# Six-leg electric motion base with a research seat

**Who needs it and why**
- We fit out and run motion-perception laboratories for universities and clinics, with equipment we build ourselves.
- A strapped-in rider is moved in all six directions while the laboratory measures what they feel.
- Laboratories rearrange the gear around the rider, and sometimes swap the seat for a larger payload.

**Motion, one direction at a time from mid height, each way**
- Surge and sway 200 mm, at 0.4 m/s
- Heave 150 mm, at 0.3 m/s and 0.4 g
- Roll, pitch and yaw 18°, at 30°/s

**Load**
- 1000 kg payload, including seat and mount, centred up to 600 mm above the mounting face
- Rider up to 150 kg, in a five-point harness

**Room and connections**
- Parked footprint within 2.1 × 2.1 m, room cables aside
- Clear height of room 2.8 m
- Total mass under 900 kg
- M16 floor anchors allowed; with only seat and rider it stands free
- 230 V single phase, 32 A socket, 7 kW
- Poses arrive from a host computer by Ethernet at 60 Hz
- Our stock bucket seat has four M8 threads underneath, 220 mm apart across and 310 mm along

**Safety and duty**
- Operator and rider can each stop it.
- It must not sink or topple when power fails, and the rider must then be brought down.
- Indoor laboratory, half-hour sessions, six hours a day; routine service once a year

**Making it**
- 60 a year
- Premium equipment: smooth motion and repair on site come before price.
- Built by a machine-building workshop. The volume doesn't pay for dedicated moulds or dies, and two people assemble each base.

**Design reasoning**

## What the ranges ask of six legs

The lower joints sit in three pairs, 805 mm out from the centre and 95 mm to each side. The upper pairs sit 600 mm out and 72 mm to each side, turned by 60°. Each leg then runs 589 mm horizontally when the platform is level and centred. Parked, it is 730 mm long between joints and slopes at 36°.

From mid height, 252 mm above parked, 18° of pitch needs the longest span: strokes from 37 to 317 mm. I choose 360 mm, which leaves room for combined moves and for slowing down before the end stops.

The moving mass is 1000 kg of payload plus about 155 kg of moving frame.

- Parked and level: 1155 × 9.81 / (6 × sin 36°) = 3.2 kN per leg.
- Heave at 0.4 g from the low end: 1155 × 9.81 × 1.4 / (6 × 0.67) = 3.9 kN.
- Full payload with the 160 kg seat frame on top as a margin, held at 22° of pitch: about 6.0 kN on the worst leg, an estimate still to be tested. This sizes the drive.

## A leg that parks short

| Choice | Taken | Alternative | Why it loses |
|---|---|---|---|
| Motor position | Beside the tube, joined by a belt | In line with the screw | The motor is 315 mm long. Even if the 55 mm belt housing goes, the parked leg grows to 990 mm and the seat rises about 365 mm |
| Reduction | 2:1 belt on a 10 mm lead | 1:1 | 6 N·m gives 2π × 6 × 0.9 / 0.010 = 3.4 kN, under the 6.0 kN |
| Screw | Ball screw with motor brake | Self-locking sliding screw | At 40% efficiency the same motor gives 3.0 kN |
| Joints | Two crossed pins | Ball-type rod ends | The upper joints swing up to 57°, far beyond a rod end |
| Seat frame | Bolted aluminium plates and beams | The same in steel | The three lower plates alone weigh 57 kg in aluminium and 165 kg in steel, which takes the total past 900 kg |

One motor turn moves the rod 5 mm. All six legs are alike:

| Per leg | Needed | Available |
|---|---|---|
| Steady thrust | 6.0 kN (estimate) | 2π × 6 × 0.9 / 0.005 = 6.8 kN |
| Peak thrust | 3.9 kN in level heave | 13.6 kN at 12 N·m |
| Rod speed | 0.30 m/s, for 0.4 m/s of sway at its end | 4500 / 60 × 5 = 375 mm/s |
| Belt pull | 251 N rated, 503 N peak | About 680 N at full speed, by the belt's rating |
| Brake torque | 6000 × 0.005 / 2π = 4.8 N·m | 12 N·m |

## Joints that carry the whole thrust

In each joint a 14 mm pin passes through a 20 mm pin inside a bronze block, so both axes meet at one point and the leg length follows directly from the pose. At peak thrust the small pin sees 13,600 / (2 × 154 mm²) = 44 MPa in shear. Its bending stress is higher, and a 14.5 mm cross hole weakens the 20 mm pin: both pins must be worked out in bending and tested for fatigue. PTFE-lined bushes need no grease.

These joints also keep the ball nut from turning, so the rod needs no key. The rod may twist up to 34°, which moves the nut less than 1 mm; the computer allows for it.

## Keeping the rod straight and the ends soft

A 45 mm chromed rod slides in a bronze bush at the nose. Its carrier runs on an acetal ring in a honed 64 mm bore. An angular contact pair at the foot takes thrust both ways. Polyurethane rings 36 mm high cushion both ends and may give 16 mm. Two reed contacts per leg trip 6 mm ahead of the cushions.

At full stroke the two guides are only 64 mm apart, centre to centre. The pinned ends keep side load low, but bush wear must be tested.

## A seat frame that laboratories can rebuild

Three 40 mm plates bolt to the frame's corners with twelve M12 screws. With the seat frame off, the same threads take a larger payload. Box beams join them, and a second tier on 80 mm standoffs carries the seat and tower. Nut bars inside the beams take the screws, so a beam comes off without reaching into its middle. The tower is welded from 20 to 30 mm square steel tube and holds the shoulder straps.

## What the workshop makes

At 60 bases a year the metal pieces we make start as bar, plate, tube or sheet.

| Pieces | Material | Process and what it asks |
|---|---|---|
| Floor plate, brackets, deck plates | S235 | Laser cut; brackets bent before their stud holes are drilled |
| Yokes | 42CrMo4 | Turned, then milled; round blanks with straight forks |
| Joint pins | 100Cr6, 16MnCr5 | Turned, hardened, ground |
| Belt case and cover | 6061-T6 | Milled; bearing seat, tube seat and motor face in one set-up |
| Outer tube, nose | 6061-T6 | Tube honed, then turned true to its bore; nose turned |
| Rod | C45 | Drawn tube, threaded, ground, chromed |
| Tube foot and flange | C45 | Turned, drilled in a jig |
| Moving frame, tower | S235 | Sawn tube and cut plate, welded, powder coated |
| Seat frame plates and beams | 6061-T6, 6063-T6 | Plates milled from stock thickness; beams sawn and drilled |
| Cabinet panels | DC01 | Laser cut; all but the side panels bent |

Motors, ball screws, bearings, belts, pulleys, drives, seat and harness are bought.

## Power, cables and stopping

The drives sit in a low cabinet on the floor plate between the legs. Each motor has a power and a resolver cable, looped outward with slack for the leg's swing. The connector types don't fit each other's sockets. The rider's stop cable drops through the open middle of the frame.

Either stop button acts through a safety relay: the drives ramp down, then after 0.5 s torque is removed and the spring brakes close. A 48 V battery parks the platform after a power cut. After a computer fault, a key beside the operator's button draws the legs in.

## Assembly and service

1. Build each leg from its belt case outward. The foot yoke goes on with the belt cover; rod, tube, nose and rod yoke follow.
2. Weld the brackets to the floor plate, then fit the cabinet and the lower yokes.
3. Pin the legs below, lower the moving frame with a hoist and pin the rods. Holding the legs takes a jig or the second person.
4. Connect the cables, home the legs and set the limit contacts.
5. Bolt on the seat frame on site.

With the platform propped, a leg comes out by its two small pins and its plugs, once its cables are free of any floor clips. Parked, each ball nut can be greased through a nipple in the tube.

## Check against the brief

| Target | Verdict |
|---|---|
| Travel: 200 mm, heave 150 mm, turns 18° | Met: 250 mm surge and sway, 180 mm heave, 21° roll, 22° pitch and yaw, with strokes from 10.9 to 349.4 mm of the 360 mm |
| Linear speed: 0.4 m/s, heave 0.3 m/s | Met: 0.50 m/s at the end of 200 mm sway, 0.46 m/s at the top of heave |
| Turning speed: 30°/s | Met: 375 / 604 = 0.62 rad/s, or 35.6°/s |
| Heave at 0.4 g | Met for a centred load: 3.9 kN against 13.6 kN peak, which leaves torque to speed up the motor itself |
| 1000 kg at 600 mm | To be tested: about 6.0 kN when tilted, with 12% in hand |
| 150 kg rider, harness | To be tested as an assembly |
| Footprint: 2.1 × 2.1 m | Met: about 1.85 × 1.82 m |
| Room height: 2.8 m | Met: tower top at 2.03 m parked and 2.51 m fully raised; a rider who sits 1 m tall then reaches about 2.6 m |
| Mass | Estimated 810 kg; to be weighed |
| Standing free | Static balance met: the centre shifts about 120 mm and the nearest edge is 650 mm away. Hard moves to be tested |
| Supply | To be tested: 1155 × 9.81 × 1.4 × 0.3 / 0.9 = 5.3 kW at the motor shafts, which leaves 1.7 kW for losses and controls |
| Host link | Ethernet socket provided; poses at 60 Hz to be tested |
| Stock seat | Met: holes at 220 × 310 mm |
| Stops, power failure | Provided; to be tested |
| Smooth motion | To be tested: friction and play, measured at the seat |
| Duty, yearly service | Not shown: the life of ball screws, bearings and belts must be calculated from the laboratory's moves; bush wear and a year on one greasing to be tested |
| No dedicated moulds or dies | Met: all we make is cut, bent, machined or welded from stock |
| Two assemblers | To be tested; the 155 kg moving frame and the floor plate, about 240 kg, need a hoist |
| Cost | Not costed |

Weak spots, of which the broken belt, the climb to the seat and the clearance to the cabinet stay open:

- The brake is on the motor, so it can't hold a leg whose belt has broken. That leg runs onto its cushion, so two 16 mm belts side by side must replace the 32 mm one before release, with a sensor that stops the base when either breaks. The one left holds the tilted load with a pull of 251 × 4.8 / 6 = 201 N, against 680 / 2 = 340 N. A hard stop at peak torque can pull 503 N, too much for it at full speed, so wider belts or a lower braking torque must be settled too, and then tested.
- The full payload needs all six floor anchors.
- With some legs fully in and others fully out, the clearance to the cabinet is about 8 mm, to be confirmed on the first base. The tolerances of frame, legs and cabinet must be added up first; if they use it up, the cabinet must shrink.
- The cushion is about 1.1 m above the floor when parked, so riders need a step. Wheeled steps with handrails must be added to the base before release.
- The seat frame uses about 160 kg of the payload.

The model doesn't have these two changes yet: it still has the single 32 mm belt on each leg, and lacks the belt sensor and the wheeled steps with handrails.

design.py (build123d, millimetres) builds the pieces and their assembly, and ends with product, the parts list, where each made piece names the folder of its shop programs. Part 1 of 5:

FILE: design.py
"""Six-leg electric motion base (Stewart platform), parked, with an aluminium seat frame, a tower and a bucket seat."""

import math
from collections import defaultdict, namedtuple

from build123d import *


# ---------------------------------------------------------------- Layout
# Each corner has its own frame: r outward, t across. The seat's frame is that of the corner it faces.
LOWER_CORNERS, UPPER_CORNERS, SEAT_HEADING = (270, 30, 150), (210, 330, 90), 330
LOWER_R, LOWER_T, LOWER_Z = 805, 95, 145  # centre of a lower joint
UPPER_R, UPPER_T = 600, 72  # centre of an upper joint
LEG_LENGTH, STROKE = 730, 360  # joint to joint when parked, and from cushion to cushion
OVERTRAVEL = 6  # each limit contact is set to trip so far from its cushion; RANGE takes strokes from 10.9 to 349.4
MID_HEAVE, RANGE = 252, {"surge": 250, "sway": 250, "heave": 180, "roll": 21, "pitch": 22, "yaw": 22}  # each way from mid height, one at a time
LEG_ROLL = 28  # each motor hangs this far inward from straight down
LOWER_STUD_SLOPE, LOWER_STUD_SPLAY, UPPER_STUD_SLOPE = 30, 30, 45
LEG_RUN = math.dist((LOWER_R, LOWER_T, 0), tuple(Vector(UPPER_R, -UPPER_T).rotate(Axis.Z, 60)))
UPPER_Z = LOWER_Z + math.sqrt(LEG_LENGTH**2 - LEG_RUN**2)

# ---------------------------------------------------------------- Floor plate and corner brackets
FLOOR_T, LOBE_ROOT, LOBE_TIP, LOBE_W, LOBE_CORNER, LOBE_BLEND = 20, 670, 965, 430, 50, 60
ANCHOR_D, ANCHOR_AT = 18, (900, 188)  # for M16 floor anchors
OUTRIGGER_AT = (650, 190)  # M12 threads for outriggers, closed by bolts
LIFT_EYE_R = 925  # an M16 thread for a lifting eye behind each bracket
BRACKET_T, BRACKET_BEND, BRACKET_TOP, BRACKET_HALF, BRACKET_END = 12, 22, 168, 133, 950

# ---------------------------------------------------------------- Universal joints: one pin passes through the other
YOKE_D, YOKE_FLATS, YOKE_SEAT, FORK_DEPTH, FORK_W, EAR_BLEND = 68, 64, 50, 37, 40, 8.5
BIG_EAR, SMALL_EAR = 17, 14  # radii
BASE_ROOT, FRAME_ROOT = 3, 1  # radii in the forks that a leaning leg bends open; the frame yoke's ends short of its countersinks
BIG_PIN_D, SMALL_PIN_D, BIG_PIN_L, SMALL_PIN_L = 20, 14, 64, 72
PIN_PRESS = 0.03  # the big pin has the size for its bushes from end to end, so the block is bored so much under it
PIN_SLOT_W, PIN_SLOT_DEPTH, SMALL_SLOT_DEPTH = 3, 2, 1.2  # to line up the big pin's cross hole and the small pin's flat
PIN_FLAT_DEPTH, PIN_FLAT_L, PIN_FLAT_BLEND, PIN_LOCK_L = 0.6, 8, 4, 25  # a set screw in the big pin's end bears on a flat on the small pin's side
PIN_CLIP_D, PIN_CLIP_T, PIN_CLIP_GAP, PIN_GROOVE_D, PIN_CLIP_GROOVE_W = 23, 1.3, 10.3, 12, 1.35  # DIN 6799, on both ends of the small pin
PIN_CLIP_AT = YOKE_FLATS / 2 + 0.1
Bush = namedtuple("Bush", "pin d length flange_d flange_t")  # ISO 3547 flanged, PTFE lined, for an f7 pin in an H7 seat
BIG_BUSH, SMALL_BUSH = Bush(BIG_PIN_D - 0.03, 23, 11.5, 30, 1.5), Bush(SMALL_PIN_D - 0.02, 16, 12, 22, 1)
SEAT_LEAD_IN, BLOCK_H, BLOCK_CORNER, BLOCK_LEAD_IN, BLOCK_FLOAT = 0.5, 30, 3, 1.5, 0.1
BLOCK_L, BLOCK_W = (FORK_W - 2 * bush.flange_t - BLOCK_FLOAT for bush in (BIG_BUSH, SMALL_BUSH))
STUD_D, BASE_STUD_L, CLOCK_PIN_R = 24, 60, 27
YOKE_PILOT_D, YOKE_PILOT_L, YOKE_SCREW_AT = 24, 3, (11, 22)  # foot yoke
FRAME_PILOT_D, FRAME_PILOT_L, FRAME_SCREW_AT = 16, 5, (10, 21)  # frame yoke
YOKE_LOCK_R = 20.5  # a set screw in the rod yoke bears on the rod's end
RUNNING, PRESS = 0.03, 0.04  # play and interference on a diameter

# ---------------------------------------------------------------- Leg: z from the lower joint, x toward the motor
CASE_Z, CASE_H, CASE_BACK, CASE_FRONT, CASE_W, CASE_CORNER = 105, 45, -98, 162, 140, 8
CASE_TOP = CASE_Z + CASE_H
MOTOR_X, MOTOR_Z, MOTOR_L, MOTOR_D, MOTOR_CAP = 110, 121, 315, 100, 55
MOTOR_FLANGE_T, MOTOR_PILOT, MOTOR_PILOT_L, MOTOR_PCD, MOTOR_SHAFT = 12, 95, 3, 115, 19  # IEC 115 flange
MOTOR_GLAND_X, MOTOR_GLAND_Y, MOTOR_GLAND_L, MOTOR_END_SCREW_R = -18, 22, 22, 37
LEAD_GLAND_AT, LEAD_GLAND_L, LEAD_ANGLE = (14, 26), 12, 120  # for the limit contacts' lead, which runs up the motor
TIE_Z, TIE_W, TIE_T = 368, 4.8, 1.3
MOTOR_BAY_W, MOTOR_BAY_CORNER, BELT_TAKE_UP, PULLEY_WAY_D = 104, 9, 1, 60
BEARING_BORE, BEARING_D, BEARING_W, BEARING_Z, BEARING_SHOULDER = 20, 47, 14, 111.5, 41  # 7204, a pair
BEARING_TOP, SHIM_BORE, SHIM_T = BEARING_Z + 2 * BEARING_W, 37, 0.5  # DIN 988, chosen so that the tube foot nips the outer rings
FOOT_PILOT_Z, FOOT_PILOT_L, FOOT_PILOT_D, FOOT_PLAY = BEARING_TOP + SHIM_T, 2.5, BEARING_D - 0.05, 0.4  # the tube foot centres in the bearings' own bore
FOOT_Z, FOOT_D, FOOT_BORE, FOOT_WELL, FOOT_WELL_Z, FOOT_SCREW_R = FOOT_PILOT_Z + FOOT_PILOT_L, 110, 39, 47, 146, 47
COVER_BIG_R, COVER_SMALL_R, COVER_WALL, COVER_FLOOR, COVER_EDGE = 68, 47, 16, 12, 5
COVER_SCREW_SINK, COVER_FLANK_AT = 20, 1 / 3  # the flanks' screws lie so much of the way to the motor
COVER_WELL_D, COVER_WELL_DEPTH = 34, 8  # room for the screw in the motor's shaft
# The six teeth in mesh carry 680 N at 4500 rpm and 1760 N at rest; rated thrust pulls 251 N, and the peak 503 N.
BELT_PITCH, BELT_W, BELT_BACK, BELT_CORD = 10, 32, 2, 0.91
SMALL_TEETH, BIG_TEETH = 15, 30
GROOVE_W, GROOVE_ANGLE, GROOVE_DEPTH = 7.4, 50, 2.35  # AT10 pulleys, ISO 17396
PULLEY_W, PULLEY_HUB_L, PULLEY_RECESS_D, PULLEY_FLANGE_D, PULLEY_FLANGE_T = 35, 27, 30, 54, 1.5
PULLEY_SPACER_D, PULLEY_SPACER_T = 28, 2  # DIN 988, between the screw pulley and the locknut
KEY_W, KEY_L, KEY_SUNK, KEYWAY_OVER = 6, 22, 3.5, 2.8  # DIN 6885 A
END_WASHER_D, END_WASHER_T = 28, 3
SCREW_D, LEAD, SCREW_JOURNAL, TIP_D, TIP_L, TIP_OVER = 25, 10, 18, 15, 9, 3.5  # ball screw 25 x 10
LOCKNUT_D, LOCKNUT_H = 32, 7.7  # self-locking, with the slots of a KM4
PULLEY_TOP = BEARING_Z - LOCKNUT_H - PULLEY_SPACER_T
PULLEY_Z, HUB_Z = PULLEY_TOP - PULLEY_W, PULLEY_TOP - PULLEY_HUB_L
BALL_NUT_D, BALL_NUT_L, BALL_NUT_THREAD, BALL_NUT_NOSE = 45, 54, 35, 15
TUBE_D, TUBE_BORE, TUBE_THREAD, TUBE_PILOT, TUBE_PILOT_L, SPIGOT_L = 75, 64, 66, 67, 5, 20
FLANGE_D, FLANGE_T, FLANGE_GAP, FLANGE_THREAD_L = 116, 18, 1, 21  # a screwed-on flange draws the tube onto its foot, at whatever angle the tube is turned to
FLANGE_Z = CASE_TOP + FLANGE_GAP
FINE, RELIEF_W, RELIEF_UNDER = 1.5, 3, 2.2  # pitch of the leg's large threads, and their reliefs
# A cushion takes about 260 J in its give, and has room to bulge. A leg that coasts in at full speed with the full load brings 220 J
CUSHION_D, CUSHION_H, CUSHION_GIVE, CUSHION_GRIP, CUSHION_SUNK = 55, 36, 16, 0.5, 4
ROD_CUSHION_BORE, ROD_CUSHION_D = 44, 54  # stretched over the rod and the carrier's neck
BALL_NUT_Z = FOOT_WELL_Z + CUSHION_GIVE + 1
CARRIER_Z, CARRIER_L, CARRIER_NECK, CARRIER_D, CARRIER_LAND, CARRIER_WAY = CASE_TOP + CUSHION_H, 36, 17, 62, 5, 28
NECK_Z, BALL_NUT_TOP = CARRIER_Z + CARRIER_L, BALL_NUT_Z + BALL_NUT_L
CARRIER_TOP = NECK_Z + CARRIER_NECK
MAGNET_SEAT_D, MAGNET_H, STUB_L = 56, 5, 18
RING_SEAT_D, RING_L, RING_GAP, RING_PLAY = 54.5, 22, 1.5, 0.2  # the guide ring is split: 60 K close its gap by 1.2, and its play by 0.06 only
SCREW_END = CARRIER_TOP + STUB_L + STROKE + CUSHION_GIVE
ROD_D, ROD_BORE, ROD_SOCKET, ROD_THREAD_L, ROD_PILOT, ROD_PILOT_L = 45, 33, 36, 18, 37, 4
ROD_TOP, NOSE_FOOT = LEG_LENGTH - YOKE_SEAT, NECK_Z + CUSHION_H + STROKE
NOSE_Z, NOSE_L, NOSE_TIP_D, NOSE_TAPER = NOSE_FOOT + SPIGOT_L, 22, 64, 7
BUSH_D, BUSH_L, BUSH_PRESS, WIPER_D, WIPER_H = 50, 25, 0.08, 55, 7
NIPPLE_Z, NIPPLE_ANGLE, GREASE_GROOVE_D, GREASE_GROOVE_W, GREASE_WAY_D, CARRIER_GROOVE_D = 207, 120, 61, 6, 4, 52
BREATHER_Z = (CARRIER_Z - 6, NOSE_FOOT - 10)  # one on each side of the piston
SENSOR_X, SENSOR_D, SENSOR_WALL, SENSOR_SUNK, SENSOR_FLAT, SENSOR_FLAT_W = -46, 12, 1.5, 15, 0.8, 10
PROBE_L, PROBE_W, PROBE_H, PROBE_REACH = 22, 4, 3.2, 11  # a reed contact trips about so far before the magnet is level with it
SLIDE_L, SLIDE_FLAT, SLIDE_SCREW_AT, SLIDE_SETTING, SLIDE_PLAY = 32, 0.5, 5, 10, 0.1  # each sits on a slide, which is set so far either way from outside
CLAMP_Z, CLAMP_H, CLAMP_R, CLAMP_LUG_R, CLAMP_EAR_W, CLAMP_EAR_Y, CLAMP_SLIT, CLAMP_BLEND = 575, 20, 45, 9, 24, 60, 3, 5.5
BOX_FRONT, BOX_W, BOX_H, BOX_WALL, BOX_ROOF, BOX_POCKET, BOX_CORNER = -69, 60, 73, 9, 14, 23, 5.5
BOX_LID_T, BOX_SCREW_Y = 2, 22
WIRE_WAY_D, WIRE_WAY_Z = 14, 122  # drilled through solid metal, well over the belt room
BOX_X = (CASE_BACK + BOX_FRONT) / 2

# ---------------------------------------------------------------- Moving frame
UPPER_BLOCK_W, UPPER_BLOCK_H, UPPER_BLOCK_SCREW = 90, 120, (26, 72)
DECK_T, DECK_TIP, DECK_ROOT, DECK_CORNER, FRAME_SIDE = 12, 850, 430, 12, 555
FRAME_TOP = UPPER_Z + 147
DECK_Z = FRAME_TOP - DECK_T
PAYLOAD_HOLES = ((680, 40), (490, 130))  # M12, in pairs on each corner
CAP_T = 4

# ---------------------------------------------------------------- Cabinet, in the seat's frame
CABINET_BACK, CABINET_FRONT, CABINET_W, CABINET_H = -335, 325, 436, 248
CHASSIS_T, SHEET_T, SHEET_BEND, LIP, LIP_RELIEF, LIP_SCREW, FOOT_LIP, FOOT_SCREW = 5, 2, 2, 26, 28, 16, 52, 40
CABINET_Z = FLOOR_T + CHASSIS_T
WINDOW_L, WINDOW_H, WINDOW_Z, MESH_PITCH, MESH_WIRE = 556, 180, 114, 12, 2
SIDE_SCREW_Z, LID_SCREW_T, FOOT_SCREW_T = (45, 124, 203), (-190, -135, 135, 190), (-160, 160)
LID_SEAM_T, LID_SEAM_GAP, LID_SEAM_LIP = 150, 0.6, 14  # beyond the seam a narrow strip stays on when the lid comes off
RESISTOR_AT, RESISTOR_L, RESISTOR_W, RESISTOR_H = (-130, 192), 240, 80, 120
RESISTOR_SCREW_T, RESISTOR_GLAND_R, RESISTOR_GLAND_D, RESISTOR_GLAND_L = 14, -95, 18, 10
SOCKET_T, SOCKET_Z, SOCKET_L_INSIDE = (-185, -120, -55, 15), (45, 97, 149, 201), 22
SLEEVE_L, SLEEVE_D = 40, 22
Connector = namedtuple("Connector", "socket plug what panel coupling body length grams")
CONNECTORS = {  # no plug mates with another circuit's socket, and no finger reaches a live contact; threads in the panel and at the plug
    "power": Connector("Socket", "Plug", "M23 motor connector, 8 poles, 630 V 28 A, sleeve contacts in the panel", 20, 23, 28, 72, (55, 120)),
    "resolver": Connector("Resolver socket", "Resolver plug", "M17 feedback connector, 17 poles, 60 V 3 A", 16, 17, 22, 66, (25, 55)),
    "mains": Connector("Mains inlet", "Mains coupler", "M40 mains connector, 4 poles and earth, 630 V 70 A, finger-safe pin contacts in the panel", 32, 40, 46, 98, (170, 380)),
    "host": Connector("Host socket", "Host coupler", "M12 Ethernet connector, X-coded, 8 poles", 16, 12, 16, 52, (15, 30)),
    "stop": Connector("Stop socket", "Stop plug", "M16 signal connector, 12 poles, 60 V 3 A", 16, 16, 20, 60, (18, 35)),
    "rider": Connector("Rider socket", "Rider plug", "M12 signal connector, A-coded, 4 poles, 60 V 4 A", 16, 12, 16, 46, (15, 25)),
}
PANEL_NUTS = {20: ("Socket nut", 24), 16: ("Small socket nut", 20), 32: ("Inlet nut", 36)}  # by their thread: name, across flats
FAN_SIZE, FAN_DEPTH, FAN_SCREWS, FAN_T, FAN_Z, FAN_SLOT, FAN_SLOT_PITCH = 120, 25, 105, (-110, 110), 124, 6, 10
BOARD_L, BOARD_W, BOARD_T, BOARD_HOLES, BOARD_AT, BOARD_POST = 120, 80, 1.6, (110, 70), (205, -130), 10
UNIT_TAB, UNIT_TAB_T, UNIT_TERMINAL, CLINCH_HOLE = 16, 4, 12, 5.4
Lug = namedtuple("Lug", "name section palm t reach")  # by its screw; section: of its wire, in mm2
LUGS, LUG_H = {4: Lug("Earth lug", 2.5, 8, 1, 9), 6: Lug("Main earth lug", 6, 12, 1.5, 12)}, 14
LOCK_WASHERS = {4: (4.3, 8, 0.5), 6: (6.4, 11, 0.7)}
LUG_R, LUG_FIRST_T, LUG_PITCH, EARTH_STUD_L = 230, 50, 18, 12
MAIN_EARTH, CHASSIS_EARTH, EARTH_WINDOW_W = (185, -30), (185, 25), 24  # the supply's earth lies on the floor plate's steel, in a window of the chassis
PANEL_STUDS = {"Plug panel": (-150, 212), "Fan panel": (0, 212), "Side panel": (0, 230), "Cabinet lid": (270, -100), "Lid strip": (270, -185)}
STRAP_CORNER, STRAP_R = 90, 475  # the earth strap from the floor plate to the moving frame
Unit = namedtuple("Unit", "width depth height terminals places")
UNITS = {  # what stands on the chassis plate
    "Servo drive": Unit(56, 150, 190, 10, [(-250 + 62 * k, -120) for k in range(6)]),
    "Link supply": Unit(110, 170, 190, 5, [(-225, 110)]),
    "Battery pack": Unit(130, 170, 170, 2, [(-100, 110)]),
    "Battery guard": Unit(45, 80, 90, 6, [(130, 10)]),
    "Motion computer": Unit(70, 170, 190, 5, [(5, 110)]),
    "Logic supply": Unit(60, 120, 125, 6, [(78, 135)]),
    "Contactor": Unit(45, 80, 90, 3, [(135, 155), (184, 155)]),
    "Mains filter": Unit(60, 100, 80, 3, [(240, 145)]),
    "Safety relay": Unit(45, 100, 115, 7, [(117, -140)]),
}
BOARD_TERMINALS = {"supply": (-40, 30), "fans": (-20, 30), "drives": (-5, 30), "relay": (20, 30), "key": (-33, -30), "watchdog": (-20, -30), "stop": (5, -30), "rider": (32, -30)}

# ---------------------------------------------------------------- Cables, in the seat's frame
POWER_CABLE_D, SIGNAL_CABLE_D, LEAD_D, WIRE_D, CABLE_BEND, WIRING_Z = 13, 10, 3, 2, 48, 226
# Both cables of a motor loop outward, away from the cabinet, and are tied to its outer side: diameter, radius of the loop, angle round the motor
MOTOR_LOOPS = ((POWER_CABLE_D, 66, 83), (SIGNAL_CABLE_D, 35, 96))
MOTOR_CABLES, EARTH_COLOUR = ("power", "resolver"), "#7fae22"
CLIP_R, CLIP_T, CLIP_W, CLIP_H, LANE_T, LANE_PITCH = (-300, 150), 365, 62, 14, 298, 15
FLOOR_CABLES = {  # diameter, points on the way (r, t, height under the cable), and the end (r, t, heading)
    "mains": (15, [(535, 10, 34), (640, 170, 2), (780, 97, 0), (945, 73, 0)], (1500, 70, 0)),
    "host": (6, [(530, -20, 70), (630, 120, 20), (715, 70, 0), (815, 120, 15), (980, 290, 0)], (1450, 720, 40)),
    "stop": (7, [(525, -40, 130), (625, 70, 22), (725, 45, 0), (850, 130, 15), (1000, 275, 0)], (1650, 420, 10)),
}
FLOOR_ENDS = {"mains": ("Main switch", 33), "host": ("Host plug", 7), "stop": ("Stop button", 20)}  # out of the platform's reach; the height of the entry
STOP_BOX, STOP_BOX_H, STOP_GLAND_L, RESET_AT, KEY_SWITCH_AT, STOP_SCREW_AT, STOP_BOX_FLOOR = 72, 62, 20, 48, 88, 27, 8
SWITCH_L, SWITCH_W, SWITCH_H, SWITCH_GLAND_L, PLUG_LEAD_L = 160, 100, 85, 28, 150
RIDER_STOP_AT = 465  # along the upper beam at the rider's left hand

# ---------------------------------------------------------------- Seat frame, in the seat's frame
PLATE_T, PLATE_CORNER, BEAM, TWIN_H, BEAM_WALL, STANDOFF_D, EYE_SHANK = 40, 2, 80, 60, 5, 50, 45
LOWER_TIER = FRAME_TOP + PLATE_T
UPPER_TIER = LOWER_TIER + BEAM + PLATE_T
UPPER_SIDE, UPPER_BEAM_FROM, NOTCH_L, NOTCH_H = 420, -685, 45, 38
BEAM_SCREWS, NUT_BAR_L, NUT_BAR_W, NUT_BAR_T = (30, 110), 120, 50, 12
LOWER_PLATE_ENDS, UPPER_PLATE_ENDS = (-310, 320), (-523, 250)  # where the plates end along the side beams
REAR_STANDOFFS, FRONT_STANDOFF = ((-321, -541), (-385, -440)), (480, 45)
REAR_EYE, FRONT_EYE = (-515, -490), (715, 0)
TWIN_R, PAD_BACK, PAD_FRONT, PAD_W, PAD_T, PAD_SCREW_T = (-376, -296), -412, -248, 460, 25, (60, 140)
TWIN_TOP_HOLES, TWIN_TOP_HOLE_D = ((26, 23), (72, 23), (118, 23)), 5  # spare holes in pairs, from each end of a twin beam's top
TOWER_HALF, POST_R, REAR_POST_R, TOWER_FOOT_T, TOWER_FOOT_W = 165, -270, -387.5, 8, 70
TOWER_SCREW_R, TOWER_SCREW_T = (-395, -350, -310, -265), 213
TOWER_Z = UPPER_TIER + TWIN_H + PAD_T + TOWER_FOOT_T
RUNG_FIRST, RUNG_PITCH, RUNGS, KNEE_Z, BRACE_SLOPE, STRUT_SLOPE, LOW_CROSS_Z = 187, 166, 5, 875, 50, 50, 115
WEB_T, WEB_TOP_W, WEB_FOOT_W = 3, 320, 40
RAIL_Z, RAIL_SLOPE, SEAT_BAR_R, SEAT_BAR_TOP, SEAT_BOLT_T = 68, 11, (-60, 250), TOWER_Z + 42, 110
FRONT_FOOT_W, FRONT_FOOT_T, FRONT_FOOT_FROM, FRONT_FOOT_TO, FRONT_SCREW_T = 50, 10, 128, 202, 143
LAP_SLOPE, RIM_SLOPE, LAP_HANG_R, HEAD_SLOT_Z = 37, 24, 72, 634
SPACER_D, TONGUE_W, TONGUE_L, TONGUE_GRIP, BUCKLE_D = 13, 56, 45, 10, 68
STRAP_T, STRAP_W, SHOULDER_W, CROTCH_W, SHOULDER_T, LAP_BOLT_R = 2, 75, 65, 50, 70, -195

# Sawn pieces lie along x: width along y, height along z, wall, corner radius, length, and the mitres at start and end.
Bar = namedtuple("Bar", "w h wall r length start end", defaults=(0, 0))
POST, RUNG, STRUT = 30, 25, 20
RUNG_L = POST_R - REAR_POST_R - (POST + RUNG) / 2
SIDE_TUBE = Bar(80, 100, 5, 15, 900, -35, 35)
CORNER_TUBE = Bar(100, 150, 5, 15, 250, -18, 18)
UPPER_BLOCK_FACE = UPPER_T - YOKE_SEAT * math.sqrt(2) + DECK_Z - UPPER_BLOCK_H / 2 - UPPER_Z
UPPER_BLOCK = Bar(UPPER_BLOCK_H, UPPER_BLOCK_W, 0, 0, 2 * UPPER_BLOCK_FACE, -UPPER_STUD_SLOPE, UPPER_STUD_SLOPE)
SIDE_BEAM = Bar(BEAM, BEAM, BEAM_WALL, 1, 960)
REAR_BEAM = Bar(BEAM, BEAM, BEAM_WALL, 1, 780)
UPPER_BEAM = Bar(BEAM, BEAM, BEAM_WALL, 1, 1130)
TWIN_BEAM = Bar(BEAM, TWIN_H, BEAM_WALL, 1, 800)
NUT_BAR = Bar(NUT_BAR_W, NUT_BAR_T, 0, 0, NUT_BAR_L)
PAD_BAR = NUT_BAR._replace(w=BEAM)  # under a twin beam and as wide, so that the screws load its side walls
FRONT_POST = Bar(POST, POST, 2, 3, 1048)
REAR_POST = Bar(RUNG, RUNG, 2, 3, KNEE_Z, 0, (90 - BRACE_SLOPE) / 2)
TOP_BRACE = Bar(RUNG, RUNG, 2, 3, (RUNG_L + RUNG / 2) / math.cos(math.radians(BRACE_SLOPE)), -REAR_POST.end, BRACE_SLOPE)
RUNG_TUBE = Bar(RUNG, RUNG, 2, 3, RUNG_L)
STRUT_TUBE = Bar(STRUT, STRUT, 2, 3, RUNG_L / math.cos(math.radians(STRUT_SLOPE)), STRUT_SLOPE, STRUT_SLOPE)
CROSS_TUBE = Bar(RUNG, RUNG, 2, 3, 2 * TOWER_HALF)
SEAT_RAIL = Bar(POST, POST, 2, 3, (SEAT_BAR_R[1] - POST_R - POST) / math.cos(math.radians(RAIL_SLOPE)), -RAIL_SLOPE, -RAIL_SLOPE)
SEAT_BAR = Bar(POST, POST, 2, 3, 2 * TOWER_HALF)
SEAT_POST = Bar(POST, POST, 2, 3, SEAT_BAR_TOP - UPPER_TIER - FRONT_FOOT_T)

# The seat, from its top to its front edge: back of the shell (r, z), rim (r, z), half width, padding, side wall. z from the seat bars.
SEAT_ROWS = [
    (-214, 712, -190, 715, 44, 22, 20), (-222, 692, -182, 697, 78, 37, 26), (-224, 655, -176, 662, 114, 43, 30),
    (-222, 600, -158, 609, 152, 48, 34), (-218, 500, -116, 511, 190, 48, 36), (-212, 390, -82, 407, 210, 48, 38),
    (-204, 280, -48, 314, 222, 50, 38), (-192, 170, -6, 246, 228, 54, 38), (-160, 76, 32, 208, 230, 62, 38),
    (-70, 34, 70, 186, 230, 66, 38), (60, 30, 125, 168, 230, 76, 38), (175, 24, 205, 156, 228, 104, 38),
    (265, 8, 280, 138, 224, 120, 36), (325, -18, 330, 120, 218, 134, 32), (354, -20, 356, 102, 204, 119, 28),
    (366, 0, 366, 80, 180, 78, 30),
]
PIPING_W, PIPING_H, SEAM_W, SEAM_ROWS = 4, 3, 5, (10, 11, 12)  # the cover: piping round its rim, and seams across the cushion at these rows
SNAPS = ((-122, 219, 272), (12, 227, 122))  # r, t, z of the studs that hold the cover
# A shoulder strap from its anchor, over the seat and down: r, t, z, and its twist.
SHOULDER_LINE = [(-365, 0, 538, 0), (-310, 6, 580, -5), (-262, 14, 650, -20), (-228, 17, 694, -36), (-198, 18, 697, -38), (-166, 20, 668, -30),
                 (-138, 22, 608, -8), (-122, 22, 540, 10), (-108, 22, 473, 14), (-98, 22, 420, 14), (-88, 22, 365, 14), (-74, 22, 290, 16), (-56, 22, 205, 16)]

# ---------------------------------------------------------------- Standard parts
PITCH = {3: 0.5, 4: 0.7, 5: 0.8, 6: 1, 8: 1.25, 10: 1.5, 12: 1.75, 16: 2, 24: 3}
CLEAR = {3: 3.4, 4: 4.5, 5: 5.5, 6: 6.6, 8: 9, 10: 11, 12: 13.5, 24: 24.5}
LOCK_COLLAR = {4: 1.8, 8: 2.4, 24: 7.2}  # ISO 10511: height over the hexagon
CAP_HEAD = {3: (5.5, 2.5), 4: (7, 3), 5: (8.5, 4), 6: (10, 5), 8: (13, 6), 10: (16, 8), 12: (18, 10)}  # ISO 4762: head, key
HEXAGON = {4: (7, 3.2), 8: (13, 6.8), 12: (18, 10.8), 16: (24, 14.8), 24: (36, 21.5)}  # ISO 4032: across flats, height
UNDER_REAMER = 0.6  # a blind hole is drilled so much deeper than it is reamed
SUNK_HEAD = 2.24  # ISO 10642, times the thread
UP, DOWN = (0, 0, 1), (0, 0, -1)
ON_BASE = (Align.CENTER, Align.CENTER, Align.MIN)


# ================================================================ Features

Round = namedtuple("Round", "outside inside threads", defaults=((), ()))  # a turned outline: (diameter, z[, chamfer]), z rising
Bore = namedtuple("Bore", "at d depth along kind blind sink", defaults=(DOWN, "drill", False, ()))  # sink: (d,) a cone, (d, depth) a step


def sin(angle):
    return math.sin(math.radians(angle))


def cos(angle):
    return math.cos(math.radians(angle))


def polar(r, t, angle, z=0):
    return Vector(r, t, z).rotate(Axis.Z, angle)


def ring_of(radius, angles, x=0):
    return [(x + radius * cos(a), radius * sin(a)) for a in angles]


def both_sides(points):
    return [(x, side * y) for x, y in points for side in (-1, 1)]


def square_of(x, y):
    return both_sides([(-x, y), (x, y)])


def thread(male, d, pitch, start, end):
    start, end = [p if isinstance(p, tuple) else (0, 0, p) for p in (start, end)]
    return {"male": male, "d": d, "pitch": pitch, "from": list(start), "to": list(end)}


def chamfered(outline):
    """The (diameter, z) points of a turned outline, with its chamfers cut."""
    points = []
    for k, (d, z, *edge) in enumerate(outline):
        for other in (outline[k - 1], outline[k + 1]) if edge else ():
            way = Vector((other[0] - d) / 2, other[1] - z).normalized() * edge[0]
            points.append((d + 2 * way.X, z + way.Y))
        points += [] if edge else [(d, z)]
    return points


def half_section(shape):
    inside = shape.inside or [(0, z) for d, z, *_ in (shape.outside[0], shape.outside[-1]) if d]
    with BuildSketch(Plane.XZ) as sketch:
        with BuildLine():
            Polyline([(d / 2, z) for d, z in chamfered(shape.outside) + chamfered(inside)[::-1]], close=True)
        make_face()
    return sketch.sketch


def barrel(d, start, end, edge=0.5, bore=False):
    """A plain diameter with both edges broken, as an outline."""
    face = d + (2 if bore else -2) * edge
    return [(face, start), (d, start + edge), (d, end - edge), (face, end)]


def grooved(plain, d, *grooves):
    """A barrel with square grooves: (middle, width), z rising."""
    full, spans = plain[1][0], [(middle - width / 2, middle + width / 2) for middle, width in grooves]
    return [*plain[:2], *[point for low, high in spans for point in ((full, low), (d, low), (d, high), (full, high))], *plain[2:]]


def sleeve(bore, d, start, end, edge=0.3):
    return Round(barrel(d, start, end, edge), barrel(bore, start, end, edge, bore=True))


def outline_of(points, radius=0, plane=Plane.XY):
    with BuildSketch(plane) as sketch:
        with BuildLine():
            Polyline(points, close=True)
        make_face()
        if radius:
            fillet(sketch.vertices(), radius)
    return sketch.sketch


def cutter(hole):
    """The room of one hole. A blind thread has three pitches of core hole under it; a "point" hole ends in the drill's cone."""
    over = 0 if hole.blind else 0.5
    points = [(hole.d, -0.5), (hole.d, hole.depth + over)]
    if len(hole.sink) == 1:
        points[:1] = [(hole.sink[0], -0.5), (hole.sink[0], 0), (hole.d, (hole.sink[0] - hole.d) / 2)]
    elif hole.sink:
        points[:1] = [(hole.sink[0], -0.5), hole.sink, (hole.d, hole.sink[1])]
    if hole.kind == "tap" and hole.blind:
        core = round(hole.d - PITCH[hole.d] + 0.001, 1)
        points += [(core, hole.depth), (core, hole.depth + 3 * PITCH[hole.d])]
    if hole.kind == "ream" and hole.blind:
        points += [(hole.d - 0.2, hole.depth), (hole.d - 0.2, hole.depth + UNDER_REAMER), (0, hole.depth + UNDER_REAMER + 0.3 * hole.d)]
    if hole.kind == "point":
        points.append((0, hole.depth + 0.3 * hole.d))
    room = Solid.revolve(half_section(Round(points)).face(), 360, Axis.Z)
    return room.moved(Plane(hole.at, z_dir=hole.along).location)


def cutters(holes):
    return [cutter(hole) for hole in holes]


def turned(shape, holes=()):
    with BuildPart() as piece:
        revolve(half_section(shape), Axis.Z)
        if holes:
            add(cutters(holes), mode=Mode.SUBTRACT)
    return piece.part


def flat(sketch, thickness, holes=()):
    with BuildPart() as piece:
        extrude(sketch, thickness, dir=UP)
        if holes:
            add(cutters(holes), mode=Mode.SUBTRACT)
    return piece.part


def sawn(bar, holes=()):
    with BuildPart() as piece:
        with BuildSketch(Plane.YZ.offset(-bar.w)):
            RectangleRounded(bar.w, bar.h, bar.r) if bar.r else Rectangle(bar.w, bar.h)
            if bar.r > bar.wall:
                RectangleRounded(bar.w - 2 * bar.wall, bar.h - 2 * bar.wall, bar.r - bar.wall, mode=Mode.SUBTRACT)
            elif bar.wall:
                Rectangle(bar.w - 2 * bar.wall, bar.h - 2 * bar.wall, mode=Mode.SUBTRACT)
        extrude(amount=bar.length + 2 * bar.w)
        split(bisect_by=Plane((0, 0, 0), z_dir=(cos(bar.start), -sin(bar.start), 0)), keep=Keep.TOP)
        split(bisect_by=Plane((bar.length, 0, 0), z_dir=(cos(bar.end), -sin(bar.end), 0)), keep=Keep.BOTTOM)
        if holes:
            add(cutters(holes), mode=Mode.SUBTRACT)
    return piece.part


def belt_outline(big, small, apart=MOTOR_X):
    """Two circles and their tangents."""
    lean = math.degrees(math.acos((big - small) / apart))
    (a, d), (b, c) = ring_of(big, (lean, -lean)), ring_of(small, (lean, -lean), apart)
    with BuildSketch() as sketch:
        with BuildLine():
            ThreePointArc(a, (-big, 0), d)
            Line(d, c)
            ThreePointArc(c, (apart + small, 0), b)
            Line(b, a)
        make_face()
    return sketch.sketch


def bend_section(plane, leg, lip):
    """A bent edge seen along its bend: the outer corner at the origin, the sheet along -x, the lip along +y."""
    with BuildSketch(plane) as sketch:
        Polygon((-leg, 0), (0, 0), (0, lip), (-SHEET_T, lip), (-SHEET_T, SHEET_T), (-leg, SHEET_T), align=None)
        fillet(sketch.vertices().sort_by_distance((-SHEET_T, SHEET_T, 0))[0], SHEET_BEND)
        fillet(sketch.vertices().sort_by_distance((0, 0, 0))[0], SHEET_BEND + SHEET_T)
    return sketch.sketch


# ================================================================ Standard parts


def make_screw(standard, d, length):
    head, key = CAP_HEAD[d]
    shank = [(0.8 * d, -length), (d, 0.1 * d - length)]
    heads = {
        "ISO4762": [(d, 0), (head, 0), (head, 0.9 * d), (head - 0.2 * d, d)],
        "ISO7380": [(d, 0), (1.9 * d, 0), (1.9 * d, 0.08 * d), (1.55 * d, 0.33 * d), (0.9 * d, 0.55 * d)],
        "ISO10642": [(d, (1 - SUNK_HEAD) * d / 2), (SUNK_HEAD * d, 0)],
        "ISO4017": [(d, 0)],
        "ISO4026": [(d, 0)],
    }
    with BuildPart() as screw:
        revolve(half_section(Round(shank + heads[standard])), Axis.Z)
        if standard == "ISO4017":
            with BuildSketch():
                RegularPolygon(HEXAGON[d][0] / 2, 6, major_radius=False)
            extrude(amount=0.625 * d)
        else:
            with BuildSketch(Plane.XY.offset(heads[standard][-1][1])):
                RegularPolygon({"ISO4762": key, "ISO4026": 0.5 * d}.get(standard, 0.62 * d) / 2, 6, major_radius=False)
            extrude(amount=-(0.55 if standard == "ISO4762" else 0.35) * d, mode=Mode.SUBTRACT)
    return screw.part


def hexagon_nut(bore, flats, height):
    with BuildPart() as nut:
        with BuildSketch():
            RegularPolygon(flats / 2, 6, major_radius=False)
            Circle(bore / 2, mode=Mode.SUBTRACT)
        extrude(amount=height)
        edge = 0.062 * flats
        revolve(half_section(Round([(flats - 0.2, 0), (1.17 * flats, edge), (1.17 * flats, height - edge), (flats - 0.2, height)])), Axis.Z, mode=Mode.INTERSECT)
    return nut.part


def make_nut(d):
    return hexagon_nut(d, *HEXAGON[d])


def make_lock_nut(d):
    flats, height = HEXAGON[d]
    top = height + LOCK_COLLAR[d]
    with BuildPart() as nut:
        add(make_nut(d))
        revolve(half_section(Round([(0.94 * flats, height), (0.8 * flats, top)], [(d, height), (d, top)])), Axis.Z)
    return nut.part


def make_clinch_nut():
    return turned(Round([(CLINCH_HOLE, -0.9), (CLINCH_HOLE, 0), (7.9, 0), (7.9, 2)], [(4, -0.9), (4, 2)]))


def make_earth_stud():
    return turned(Round([(4, 0), *barrel(4, 0, EARTH_STUD_L, 0.45)[2:]]))


def make_washer(bore, d, thickness):
    return turned(Round([(d, 0), (d, thickness)], [(bore, 0), (bore, thickness)]))


def make_dowel(d, length):
    return turned(Round(barrel(d, 0, length, 0.1 * d)))


# ================================================================ Floor plate and corner brackets

LOWER_STUD = Vector(-cos(LOWER_STUD_SLOPE) * cos(LOWER_STUD_SPLAY), cos(LOWER_STUD_SLOPE) * sin(LOWER_STUD_SPLAY), sin(LOWER_STUD_SLOPE))
LOWER_JOINT = Vector(LOWER_R, LOWER_T, LOWER_Z)
UPPER_JOINT = Vector(UPPER_R, UPPER_T, UPPER_Z)
UPPER_STUD = Vector(0, cos(UPPER_STUD_SLOPE), -sin(UPPER_STUD_SLOPE))  # both point from the seat to the joint's centre


def sided(point, side):
    return Vector(point.X, side * point.Y, point.Z)


def leg_plane(side):
    """A leg's frame, in the frame of its lower corner."""
    foot = sided(LOWER_JOINT, side)
    along = (sided(UPPER_JOINT, -side).rotate(Axis.Z, 60 * side) - foot).normalized()
    level = along.cross(Vector(UP)).normalized()
    return Plane(foot, x_dir=along.cross(level) * cos(LEG_ROLL) - level * (side * sin(LEG_ROLL)), z_dir=along)


def base_yoke_plane(side):
    stud = sided(LOWER_STUD, side)
    return Plane(sided(LOWER_JOINT, side), x_dir=leg_plane(side).y_dir.cross(stud), z_dir=stud)


def frame_yoke_plane(side):
    """In the frame of its upper corner. The small pin that it crosses lies level."""
    top, stud = sided(UPPER_JOINT, side), sided(UPPER_STUD, side)
    along = top - sided(LOWER_JOINT, -side).rotate(Axis.Z, 60 * side)
    return Plane(top, x_dir=along.cross(Vector(UP)).cross(stud), z_dir=stud)


CABINET_SCREWS = [(r, t) for r in (CABINET_BACK + FOOT_SCREW, CABINET_FRONT - FOOT_SCREW) for t in FOOT_SCREW_T]
CABLE_CLIPS = both_sides([(r, CLIP_T) for r in CLIP_R])
EARTH_LUGS = [(LUG_R, LUG_FIRST_T - k * LUG_PITCH) for k in range(6)]  # one for each panel
FLOOR_HOLES = [
    Bore(tuple(polar(STRAP_R, 0, STRAP_CORNER, FLOOR_T)), 6, FLOOR_T, kind="tap"),
    *[Bore(tuple(polar(r, t, a, FLOOR_T)), ANCHOR_D, FLOOR_T) for a in LOWER_CORNERS for r, t in both_sides([ANCHOR_AT])],
    *[Bore(tuple(polar(r, t, a, FLOOR_T)), 12, FLOOR_T, kind="tap") for a in LOWER_CORNERS for r, t in both_sides([OUTRIGGER_AT])],
    *[Bore(tuple(polar(LIFT_EYE_R, 0, a, FLOOR_T)), 16, FLOOR_T, kind="tap") for a in LOWER_CORNERS],
    *[Bore(tuple(polar(r, t, SEAT_HEADING, FLOOR_T)), 6, FLOOR_T, kind="tap") for r, t in (*CABINET_SCREWS, *CABLE_CLIPS, MAIN_EARTH, CHASSIS_EARTH)],
]


def floor_outline():
    half = LOBE_W / 2
    lobe = ((LOBE_ROOT, -half), (LOBE_TIP, -half), (LOBE_TIP, half), (LOBE_ROOT, half))
    with BuildSketch() as sketch:
        add(outline_of([polar(r, t, a) for a in LOWER_CORNERS for r, t in lobe]))
        fillet([v for v in sketch.vertices() if Vector(v).length > LOBE_TIP], LOBE_CORNER)
        fillet([v for v in sketch.vertices() if Vector(v).length < LOBE_ROOT + half / 2], LOBE_BLEND)
    return sketch.sketch


def make_floor_plate():
    return flat(floor_outline(), FLOOR_T, FLOOR_HOLES)


def bracket_holes():
    holes = []
    for plane in map(base_yoke_plane, (-1, 1)):
        inward = tuple(-plane.z_dir)
        holes.append(Bore(tuple(plane.from_local_coords((0, 0, -YOKE_SEAT))), CLEAR[STUD_D], BRACKET_T, inward))
        holes.append(Bore(tuple(plane.from_local_coords((CLOCK_PIN_R, 0, -YOKE_SEAT))), 6.1, BRACKET_T, inward))
    return holes


def make_corner_bracket():
    """One plate with three bends: two faces square to the studs, and a cheek on each side."""
    face, cheek, other = LOWER_STUD, Vector(0, 1, 0), sided(LOWER_STUD, -1)
    axis_plane = Plane(LOWER_JOINT - face * (YOKE_SEAT + BRACKET_T + BRACKET_BEND), z_dir=face)

    def on_axis(t, z):
        origin = axis_plane.origin
        return Vector(origin.X - (face.Y * (t - origin.Y) + face.Z * (z - origin.Z)) / face.X, t, z)

    def tangent(t, normal, z):
        return on_axis(t, z - normal.Z * BRACKET_BEND) + normal * BRACKET_BEND

    side = BRACKET_HALF - BRACKET_BEND
    high = BRACKET_TOP - BRACKET_T * face.Z
    face_points = [tangent(0, face, FLOOR_T), tangent(side, face, FLOOR_T), tangent(side, face, high), tangent(0, face, high)]
    cheek_top = high - BRACKET_BEND * face.Z
    cheek_points = [tangent(side, cheek, FLOOR_T), Vector(BRACKET_END, BRACKET_HALF, FLOOR_T), Vector(BRACKET_END, BRACKET_HALF, cheek_top), tangent(side, cheek, cheek_top)]

    def strip(start, end, normal, to):
        points = [p + normal * d for p, d in ((start, BRACKET_BEND), (end, BRACKET_BEND), (end, BRACKET_BEND + BRACKET_T), (start, BRACKET_BEND + BRACKET_T))]
        return Solid.revolve(Face(Wire.make_polygon(points)), normal.get_angle(to), Axis(start, normal.cross(to)))

    with BuildPart() as bracket:
        extrude(Face(Wire.make_polygon(face_points)), BRACKET_T, dir=face)
        extrude(Face(Wire.make_polygon(cheek_points)), BRACKET_T, dir=cheek)
        add(strip(on_axis(side, FLOOR_T), on_axis(side, cheek_top), cheek, face))
        mirror(about=Plane.XZ)
        add(strip(face_points[0] - face * BRACKET_BEND, face_points[3] - face * BRACKET_BEND, face, other))
        add(cutters(bracket_holes()), mode=Mode.SUBTRACT)
    return bracket.part


# ================================================================ Universal joints
# A yoke has the joint's centre at its origin, its pin along x and its seat toward -z.


def yoke_blank(ear, stud, threads=()):
    return Round([*stud, (YOKE_D, -YOKE_SEAT, 1), (YOKE_D, ear)], (), threads)


def threaded_stud(d, pitch, length, ear):
    tip, relief, root = -YOKE_SEAT - length, -YOKE_SEAT - 2 * pitch, d - 1.5 * pitch
    stud = [(root, tip), (d, tip + 0.75 * pitch), (d, relief), (root, relief), (root, -YOKE_SEAT)]
    return yoke_blank(ear, stud, [thread(True, d, pitch, tip, relief)])


def piloted(d, length, ear):
    return yoke_blank(ear, [*barrel(d - RUNNING, -YOKE_SEAT - length, -YOKE_SEAT)[:2], (d - RUNNING, -YOKE_SEAT)])


BASE_YOKE = threaded_stud(STUD_D, PITCH[STUD_D], BASE_STUD_L, BIG_EAR)
FRAME_YOKE = piloted(FRAME_PILOT_D, FRAME_PILOT_L, BIG_EAR)
ROD_YOKE = threaded_stud(ROD_SOCKET, FINE, ROD_THREAD_L, SMALL_EAR)
FOOT_YOKE = piloted(YOKE_PILOT_D, YOKE_PILOT_L, SMALL_EAR)
FORK_FLOOR = YOKE_SEAT - FORK_DEPTH
BASE_YOKE_HOLES = [Bore((CLOCK_PIN_R, 0, -YOKE_SEAT), 6, 8, UP, "ream", True)]
FRAME_YOKE_HOLES = [Bore((x, y, -FORK_DEPTH), CLEAR[8], FORK_FLOOR, sink=(SUNK_HEAD * 8,)) for x, y in square_of(*FRAME_SCREW_AT)]
FOOT_YOKE_HOLES = [Bore((x, y, -FORK_DEPTH), 8, FORK_FLOOR, kind="tap") for x, y in square_of(*YOKE_SCREW_AT)]
ROD_YOKE_HOLES = [Bore((0, YOKE_LOCK_R, -FORK_DEPTH), 5, FORK_FLOOR, kind="tap")]


def ear_outline(ear):
    """Seen along the pin: the ear, blended into the yoke's disc."""
    root, wide = -FORK_DEPTH, YOKE_D / 2 + 1
    with BuildSketch() as sketch:
        with BuildLine():
            FilletPolyline((-wide, root), (-ear, root), (-ear, 0), radius=EAR_BLEND)
            ThreePointArc((-ear, 0), (0, ear), (ear, 0))
            FilletPolyline((ear, 0), (ear, root), (wide, root), radius=EAR_BLEND)
            Polyline((wide, root), (wide, -3 * YOKE_SEAT), (-wide, -3 * YOKE_SEAT), (-wide, root))
        make_face()
    return sketch.sketch


def yoke(blank, ear, bush, holes, root=0):
    seats = [Bore((side * FORK_W / 2, 0, 0), bush.d, YOKE_D / 2, (side, 0, 0), "ream", sink=(bush.d + 2 * SEAT_LEAD_IN,)) for side in (-1, 1)]
    with BuildPart() as piece:
        revolve(half_section(blank), Axis.Z)
        extrude(Plane.YZ * ear_outline(ear), YOKE_FLATS / 2, both=True, mode=Mode.INTERSECT)
        with BuildSketch(Plane.XZ):
            with Locations((0, YOKE_D / 2 - FORK_DEPTH)):
                RectangleRounded(FORK_W, YOKE_D, root) if root else Rectangle(FORK_W, YOKE_D)
        extrude(amount=YOKE_D, both=True, mode=Mode.SUBTRACT)
        add(cutters(seats + holes), mode=Mode.SUBTRACT)
    return piece.part


def make_base_yoke():
    return yoke(BASE_YOKE, BIG_EAR, BIG_BUSH, BASE_YOKE_HOLES, BASE_ROOT)


def make_frame_yoke():
    return yoke(FRAME_YOKE, BIG_EAR, BIG_BUSH, FRAME_YOKE_HOLES, FRAME_ROOT)


def make_foot_yoke():
    return yoke(FOOT_YOKE, SMALL_EAR, SMALL_BUSH, FOOT_YOKE_HOLES)


def make_rod_yoke():
    return yoke(ROD_YOKE, SMALL_EAR, SMALL_BUSH, ROD_YOKE_HOLES)


CROSS_BLOCK_HOLES = [
    Bore((BLOCK_L / 2, 0, 0), round(BIG_BUSH.pin - PIN_PRESS, 2), BLOCK_L, (-1, 0, 0), "bore", sink=(BIG_PIN_D + 1,)),
    Bore((0, BLOCK_W / 2, 0), SMALL_PIN_D, BLOCK_W, (0, -1, 0), "ream", sink=(SMALL_PIN_D + 1,)),
]
BIG_PIN = Round(barrel(BIG_BUSH.pin, -BIG_PIN_L / 2, BIG_PIN_L / 2, 1))
BIG_PIN_HOLES = [  # both mouths of the cross hole are countersunk, so that they pass the bush without scoring it
    *[Bore((0, side * BIG_BUSH.pin / 2, 0), SMALL_PIN_D + 0.5, BIG_BUSH.pin / 2, (0, -side, 0), sink=(SMALL_PIN_D + 2.5,)) for side in (-1, 1)],
    Bore((0, 0, BIG_PIN_L / 2), 8, BIG_PIN_L / 2 - 4, kind="tap"),
]
CLIP_GROOVE = PIN_CLIP_AT + PIN_CLIP_GROOVE_W / 2
PIN_GROOVES = ((-CLIP_GROOVE, PIN_CLIP_GROOVE_W), (CLIP_GROOVE, PIN_CLIP_GROOVE_W))
PIN_FLAT = SMALL_BUSH.pin / 2 - PIN_FLAT_DEPTH
SMALL_PIN = Round(grooved(barrel(SMALL_BUSH.pin, -SMALL_PIN_L / 2, SMALL_PIN_L / 2, 1), PIN_GROOVE_D, *PIN_GROOVES))


def cross_block_outline():
    with BuildSketch() as sketch:
        RectangleRounded(BLOCK_L, BLOCK_W, BLOCK_CORNER)
    return sketch.sketch


def make_cross_block():
    with BuildPart() as block:
        extrude(cross_block_outline(), BLOCK_H / 2, both=True)
        chamfer(block.faces().filter_by(Plane.XY).edges(), BLOCK_LEAD_IN)
        add(cutters(CROSS_BLOCK_HOLES), mode=Mode.SUBTRACT)
    return block.part


def make_big_pin():
    with BuildPart() as pin:
        revolve(half_section(BIG_PIN), Axis.Z)
        add(cutters(BIG_PIN_HOLES), mode=Mode.SUBTRACT)
        with Locations((0, 0, -BIG_PIN_L / 2)):
            Box(PIN_SLOT_W, 2 * BIG_PIN_D, PIN_SLOT_DEPTH, align=ON_BASE, mode=Mode.SUBTRACT)
    return pin.part


def make_small_pin():
    with BuildPart() as pin:
        revolve(half_section(SMALL_PIN), Axis.Z)
        with BuildSketch(Plane.XZ):
            with Locations((PIN_FLAT, 0)):
                RectangleRounded(SMALL_PIN_D, PIN_FLAT_L + 2 * PIN_FLAT_BLEND, PIN_FLAT_BLEND, align=(Align.MIN, Align.CENTER))
        extrude(amount=SMALL_PIN_D, both=True, mode=Mode.SUBTRACT)
        with Locations((0, 0, SMALL_PIN_L / 2 - SMALL_SLOT_DEPTH)):
            Box(PIN_SLOT_W, 2 * SMALL_PIN_D, SMALL_SLOT_DEPTH, align=ON_BASE, mode=Mode.SUBTRACT)
    return pin.part


def make_pin_clip():
    with BuildPart() as clip:
        with BuildSketch():
            Circle(PIN_CLIP_D / 2)
            Circle(PIN_GROOVE_D / 2, mode=Mode.SUBTRACT)
            Rectangle(PIN_CLIP_D, PIN_CLIP_GAP, align=(Align.MIN, Align.CENTER), mode=Mode.SUBTRACT)
        extrude(amount=PIN_CLIP_T)
    return clip.part


def make_pin_bush(bush):
    """Its flange lies under z = 0, on the inside of the ear, and takes the block's side thrust."""
    back, end = -bush.flange_t, bush.length - bush.flange_t
    outside = [(bush.flange_d, back), (bush.flange_d, 0), (bush.d + PRESS, 0), *barrel(bush.d + PRESS, 0, end, 0.4)[2:]]
    return turned(Round(outside, barrel(bush.pin + RUNNING, back, end, 0.3, bore=True)))

# ================================================================ Leg: these pieces are drawn where they lie in the leg's frame

COVER_LEAN = math.degrees(math.acos((COVER_BIG_R - COVER_SMALL_R) / MOTOR_X))
COVER_SCREWS = [  # all in the middle of the cover's wall
    *ring_of(COVER_BIG_R - COVER_WALL / 2, (130, -130)),
    *ring_of(COVER_BIG_R - COVER_WALL / 2 - COVER_FLANK_AT * (COVER_BIG_R - COVER_SMALL_R), (COVER_LEAN, -COVER_LEAN), COVER_FLANK_AT * MOTOR_X),
    *ring_of(COVER_SMALL_R - COVER_WALL / 2, (40, -40), MOTOR_X),
]
COVER_DOWELS = ring_of(COVER_BIG_R - COVER_WALL / 2, (90, -90))
FOOT_SCREWS, FOOT_KEEPERS = ring_of(FOOT_SCREW_R, range(30, 360, 60)), ring_of(FOOT_SCREW_R, (60, 240))  # the two hold the bearings in until the tube is on
MOTOR_SCREWS = ring_of(MOTOR_PCD / 2, range(45, 360, 90), MOTOR_X)
BOX_SCREWS = both_sides([(BOX_X, BOX_SCREW_Y)])
CASE_TOP_HOLES = [
    *[Bore((x, y, FOOT_Z), 6, 18, kind="tap", blind=True) for x, y in FOOT_SCREWS + FOOT_KEEPERS],
    *[Bore((x, y, MOTOR_Z), 8, MOTOR_Z - CASE_Z, kind="tap") for x, y in MOTOR_SCREWS],
    *[Bore((x, y, CASE_TOP), CLEAR[5], CASE_H, sink=(10, 10)) for x, y in BOX_SCREWS],
]
WIRE_WAY = [  # the limit contacts' leads are hooked through from its mouth, which is then plugged
    Bore((CASE_BACK, 0, WIRE_WAY_Z), WIRE_WAY_D, SENSOR_X + SENSOR_D / 2 - CASE_BACK, (1, 0, 0), "point", True, (WIRE_WAY_D + 1,)),
    Bore((BOX_X, 0, CASE_Z), 10, WIRE_WAY_Z - CASE_Z - 3, UP),
    Bore((SENSOR_X, 0, FOOT_Z), 9, FOOT_Z - WIRE_WAY_Z - 3),
]
CASE_LOWER_HOLES = [
    *[Bore((x, y, CASE_Z), 6, 14, UP, "tap", True) for x, y in COVER_SCREWS[:4]],
    *[Bore((x, y, CASE_Z), 6, MOTOR_Z - MOTOR_PILOT_L - CASE_Z, UP, "tap") for x, y in COVER_SCREWS[4:]],
    *[Bore((x, y, CASE_Z), 6, 8, UP, "ream", True) for x, y in COVER_DOWELS],
]


def case_outline():
    return outline_of([(CASE_BACK, -CASE_W / 2), (CASE_FRONT, -CASE_W / 2), (CASE_FRONT, CASE_W / 2), (CASE_BACK, CASE_W / 2)], CASE_CORNER)


def motor_bay():
    start, end, half = MOTOR_X - MOTOR_BAY_W / 2, CASE_FRONT + 2 * MOTOR_BAY_CORNER, MOTOR_BAY_W / 2
    return outline_of([(start, -half), (end, -half), (end, half), (start, half)], MOTOR_BAY_CORNER)


def slot_between(start, end, width):
    with BuildSketch() as sketch:
        with Locations(((start + end) / 2, 0)):
            SlotCenterToCenter(abs(end - start), width)
    return sketch.sketch


def pilot_slot():
    """The motor slides in it to tighten the belt."""
    return slot_between(MOTOR_X - BELT_TAKE_UP, MOTOR_X + BELT_TAKE_UP, MOTOR_PILOT + 0.3)


def make_belt_case():
    seats = [(BEARING_SHOULDER, CASE_Z), (BEARING_SHOULDER, BEARING_Z), (BEARING_D, BEARING_Z), (BEARING_D, FOOT_Z, 0.5), (FOOT_D, FOOT_Z), (FOOT_D, CASE_TOP)]
    with BuildPart() as case:
        extrude(Plane.XY.offset(CASE_Z) * case_outline(), CASE_H, dir=UP)
        revolve(half_section(Round(seats)), Axis.Z, mode=Mode.SUBTRACT)
        extrude(Plane.XY.offset(MOTOR_Z) * motor_bay(), CASE_H, dir=UP, mode=Mode.SUBTRACT)
        extrude(Plane.XY.offset(MOTOR_Z) * pilot_slot(), MOTOR_PILOT_L, dir=DOWN, mode=Mode.SUBTRACT)
        with Locations((MOTOR_X, 0, MOTOR_Z)):
            Hole(PULLEY_WAY_D / 2)
        add(cutters(CASE_TOP_HOLES + CASE_LOWER_HOLES + WIRE_WAY), mode=Mode.SUBTRACT)
    return case.part


COVER_H = CASE_Z - YOKE_SEAT
COVER_YOKE_SCREWS = square_of(*YOKE_SCREW_AT[::-1])
COVER_INNER_HOLES = [
    *[Bore((x, y, YOKE_SEAT + COVER_FLOOR), CLEAR[8], COVER_FLOOR, sink=(SUNK_HEAD * 8,)) for x, y in COVER_YOKE_SCREWS],
    *[Bore((x, y, CASE_Z), 6.05, 10, kind="ream", blind=True) for x, y in COVER_DOWELS],
]
COVER_OUTER_HOLES = [Bore((x, y, YOKE_SEAT), CLEAR[6], COVER_H, UP, sink=(11, COVER_SCREW_SINK)) for x, y in COVER_SCREWS]


def make_belt_cover():
    with BuildPart() as cover:
        extrude(Plane.XY.offset(YOKE_SEAT) * belt_outline(COVER_BIG_R, COVER_SMALL_R), COVER_H, dir=UP)
        fillet(cover.edges().group_by(Axis.Z)[0], COVER_EDGE)
        room = belt_outline(COVER_BIG_R - COVER_WALL, COVER_SMALL_R - COVER_WALL)
        extrude(Plane.XY.offset(YOKE_SEAT + COVER_FLOOR) * room, COVER_H, dir=UP, mode=Mode.SUBTRACT)
        with Locations((0, 0, YOKE_SEAT)):
            Cylinder(YOKE_PILOT_D / 2, YOKE_PILOT_L + 0.5, align=ON_BASE, mode=Mode.SUBTRACT)
        with Locations((MOTOR_X, 0, YOKE_SEAT + COVER_FLOOR - COVER_WELL_DEPTH)):
            Cylinder(COVER_WELL_D / 2, COVER_WELL_DEPTH, align=ON_BASE, mode=Mode.SUBTRACT)
        add(cutters(COVER_INNER_HOLES + COVER_OUTER_HOLES), mode=Mode.SUBTRACT)
    return cover.part


def make_thrust_outer_ring():
    return turned(Round(barrel(BEARING_D, 0, BEARING_W), [(40, 0), (40, 2), (28.7, 2), (28.7, BEARING_W - 2), (40, BEARING_W - 2), (40, BEARING_W)]))


def make_thrust_inner_ring():
    return turned(sleeve(BEARING_BORE, 28.6, 0, BEARING_W))


def make_bearing_shim():
    return make_washer(SHIM_BORE, BEARING_D - 0.1, SHIM_T)


def make_locknut():
    with BuildPart() as nut:
        revolve(half_section(Round([(LOCKNUT_D, 0), (LOCKNUT_D, LOCKNUT_H - 2), (26, LOCKNUT_H)], [(BEARING_BORE, 0), (BEARING_BORE, LOCKNUT_H)])), Axis.Z)
        with PolarLocations(LOCKNUT_D / 2, 4):
            Box(4, 4, LOCKNUT_H, align=ON_BASE, mode=Mode.SUBTRACT)
    return nut.part


def key_outline(shaft, width=KEY_W):
    with BuildSketch(Plane.YZ.offset(shaft / 2 - KEY_SUNK)) as sketch:
        with Locations((0, HUB_Z + PULLEY_HUB_L / 2)):
            SlotOverall(KEY_L + width - KEY_W, width, rotation=90)
    return sketch.sketch


def make_key():
    with BuildPart() as key:
        extrude(key_outline(2 * KEY_SUNK), KEY_W)
    return key.part


SCREW_FOOT, SCREW_TIP, SHAFT_END = HUB_Z + 0.5, SCREW_END + TIP_L + TIP_OVER, PULLEY_Z - PULLEY_FLANGE_T + 0.5
END_THREAD_L, JOURNAL_TOP, TIP_CLIP_Z = 16, PULLEY_TOP + 0.5, SCREW_END + TIP_L + 0.1
LOCKNUT_RELIEF = [(BEARING_BORE, BEARING_Z), (BEARING_BORE - 1.5, BEARING_Z), (BEARING_BORE - 1.5, BEARING_Z + 2), (BEARING_BORE, BEARING_Z + 2)]
BALL_SCREW = Round(
    [*barrel(SCREW_JOURNAL - RUNNING, SCREW_FOOT, JOURNAL_TOP)[:2], (SCREW_JOURNAL - RUNNING, JOURNAL_TOP), (BEARING_BORE, JOURNAL_TOP), *LOCKNUT_RELIEF, (BEARING_BORE, BEARING_TOP),
     (28, BEARING_TOP), (28, FOOT_WELL_Z - 1.5), (SCREW_D, FOOT_WELL_Z), (SCREW_D, SCREW_END), (TIP_D, SCREW_END),
     *grooved(barrel(TIP_D, SCREW_END, SCREW_TIP), PIN_GROOVE_D, (TIP_CLIP_Z + PIN_CLIP_GROOVE_W / 2, PIN_CLIP_GROOVE_W))[2:]],
    threads=[thread(True, BEARING_BORE, 1, JOURNAL_TOP, BEARING_Z), thread(False, 6, 1, SCREW_FOOT, SCREW_FOOT + END_THREAD_L)],
)
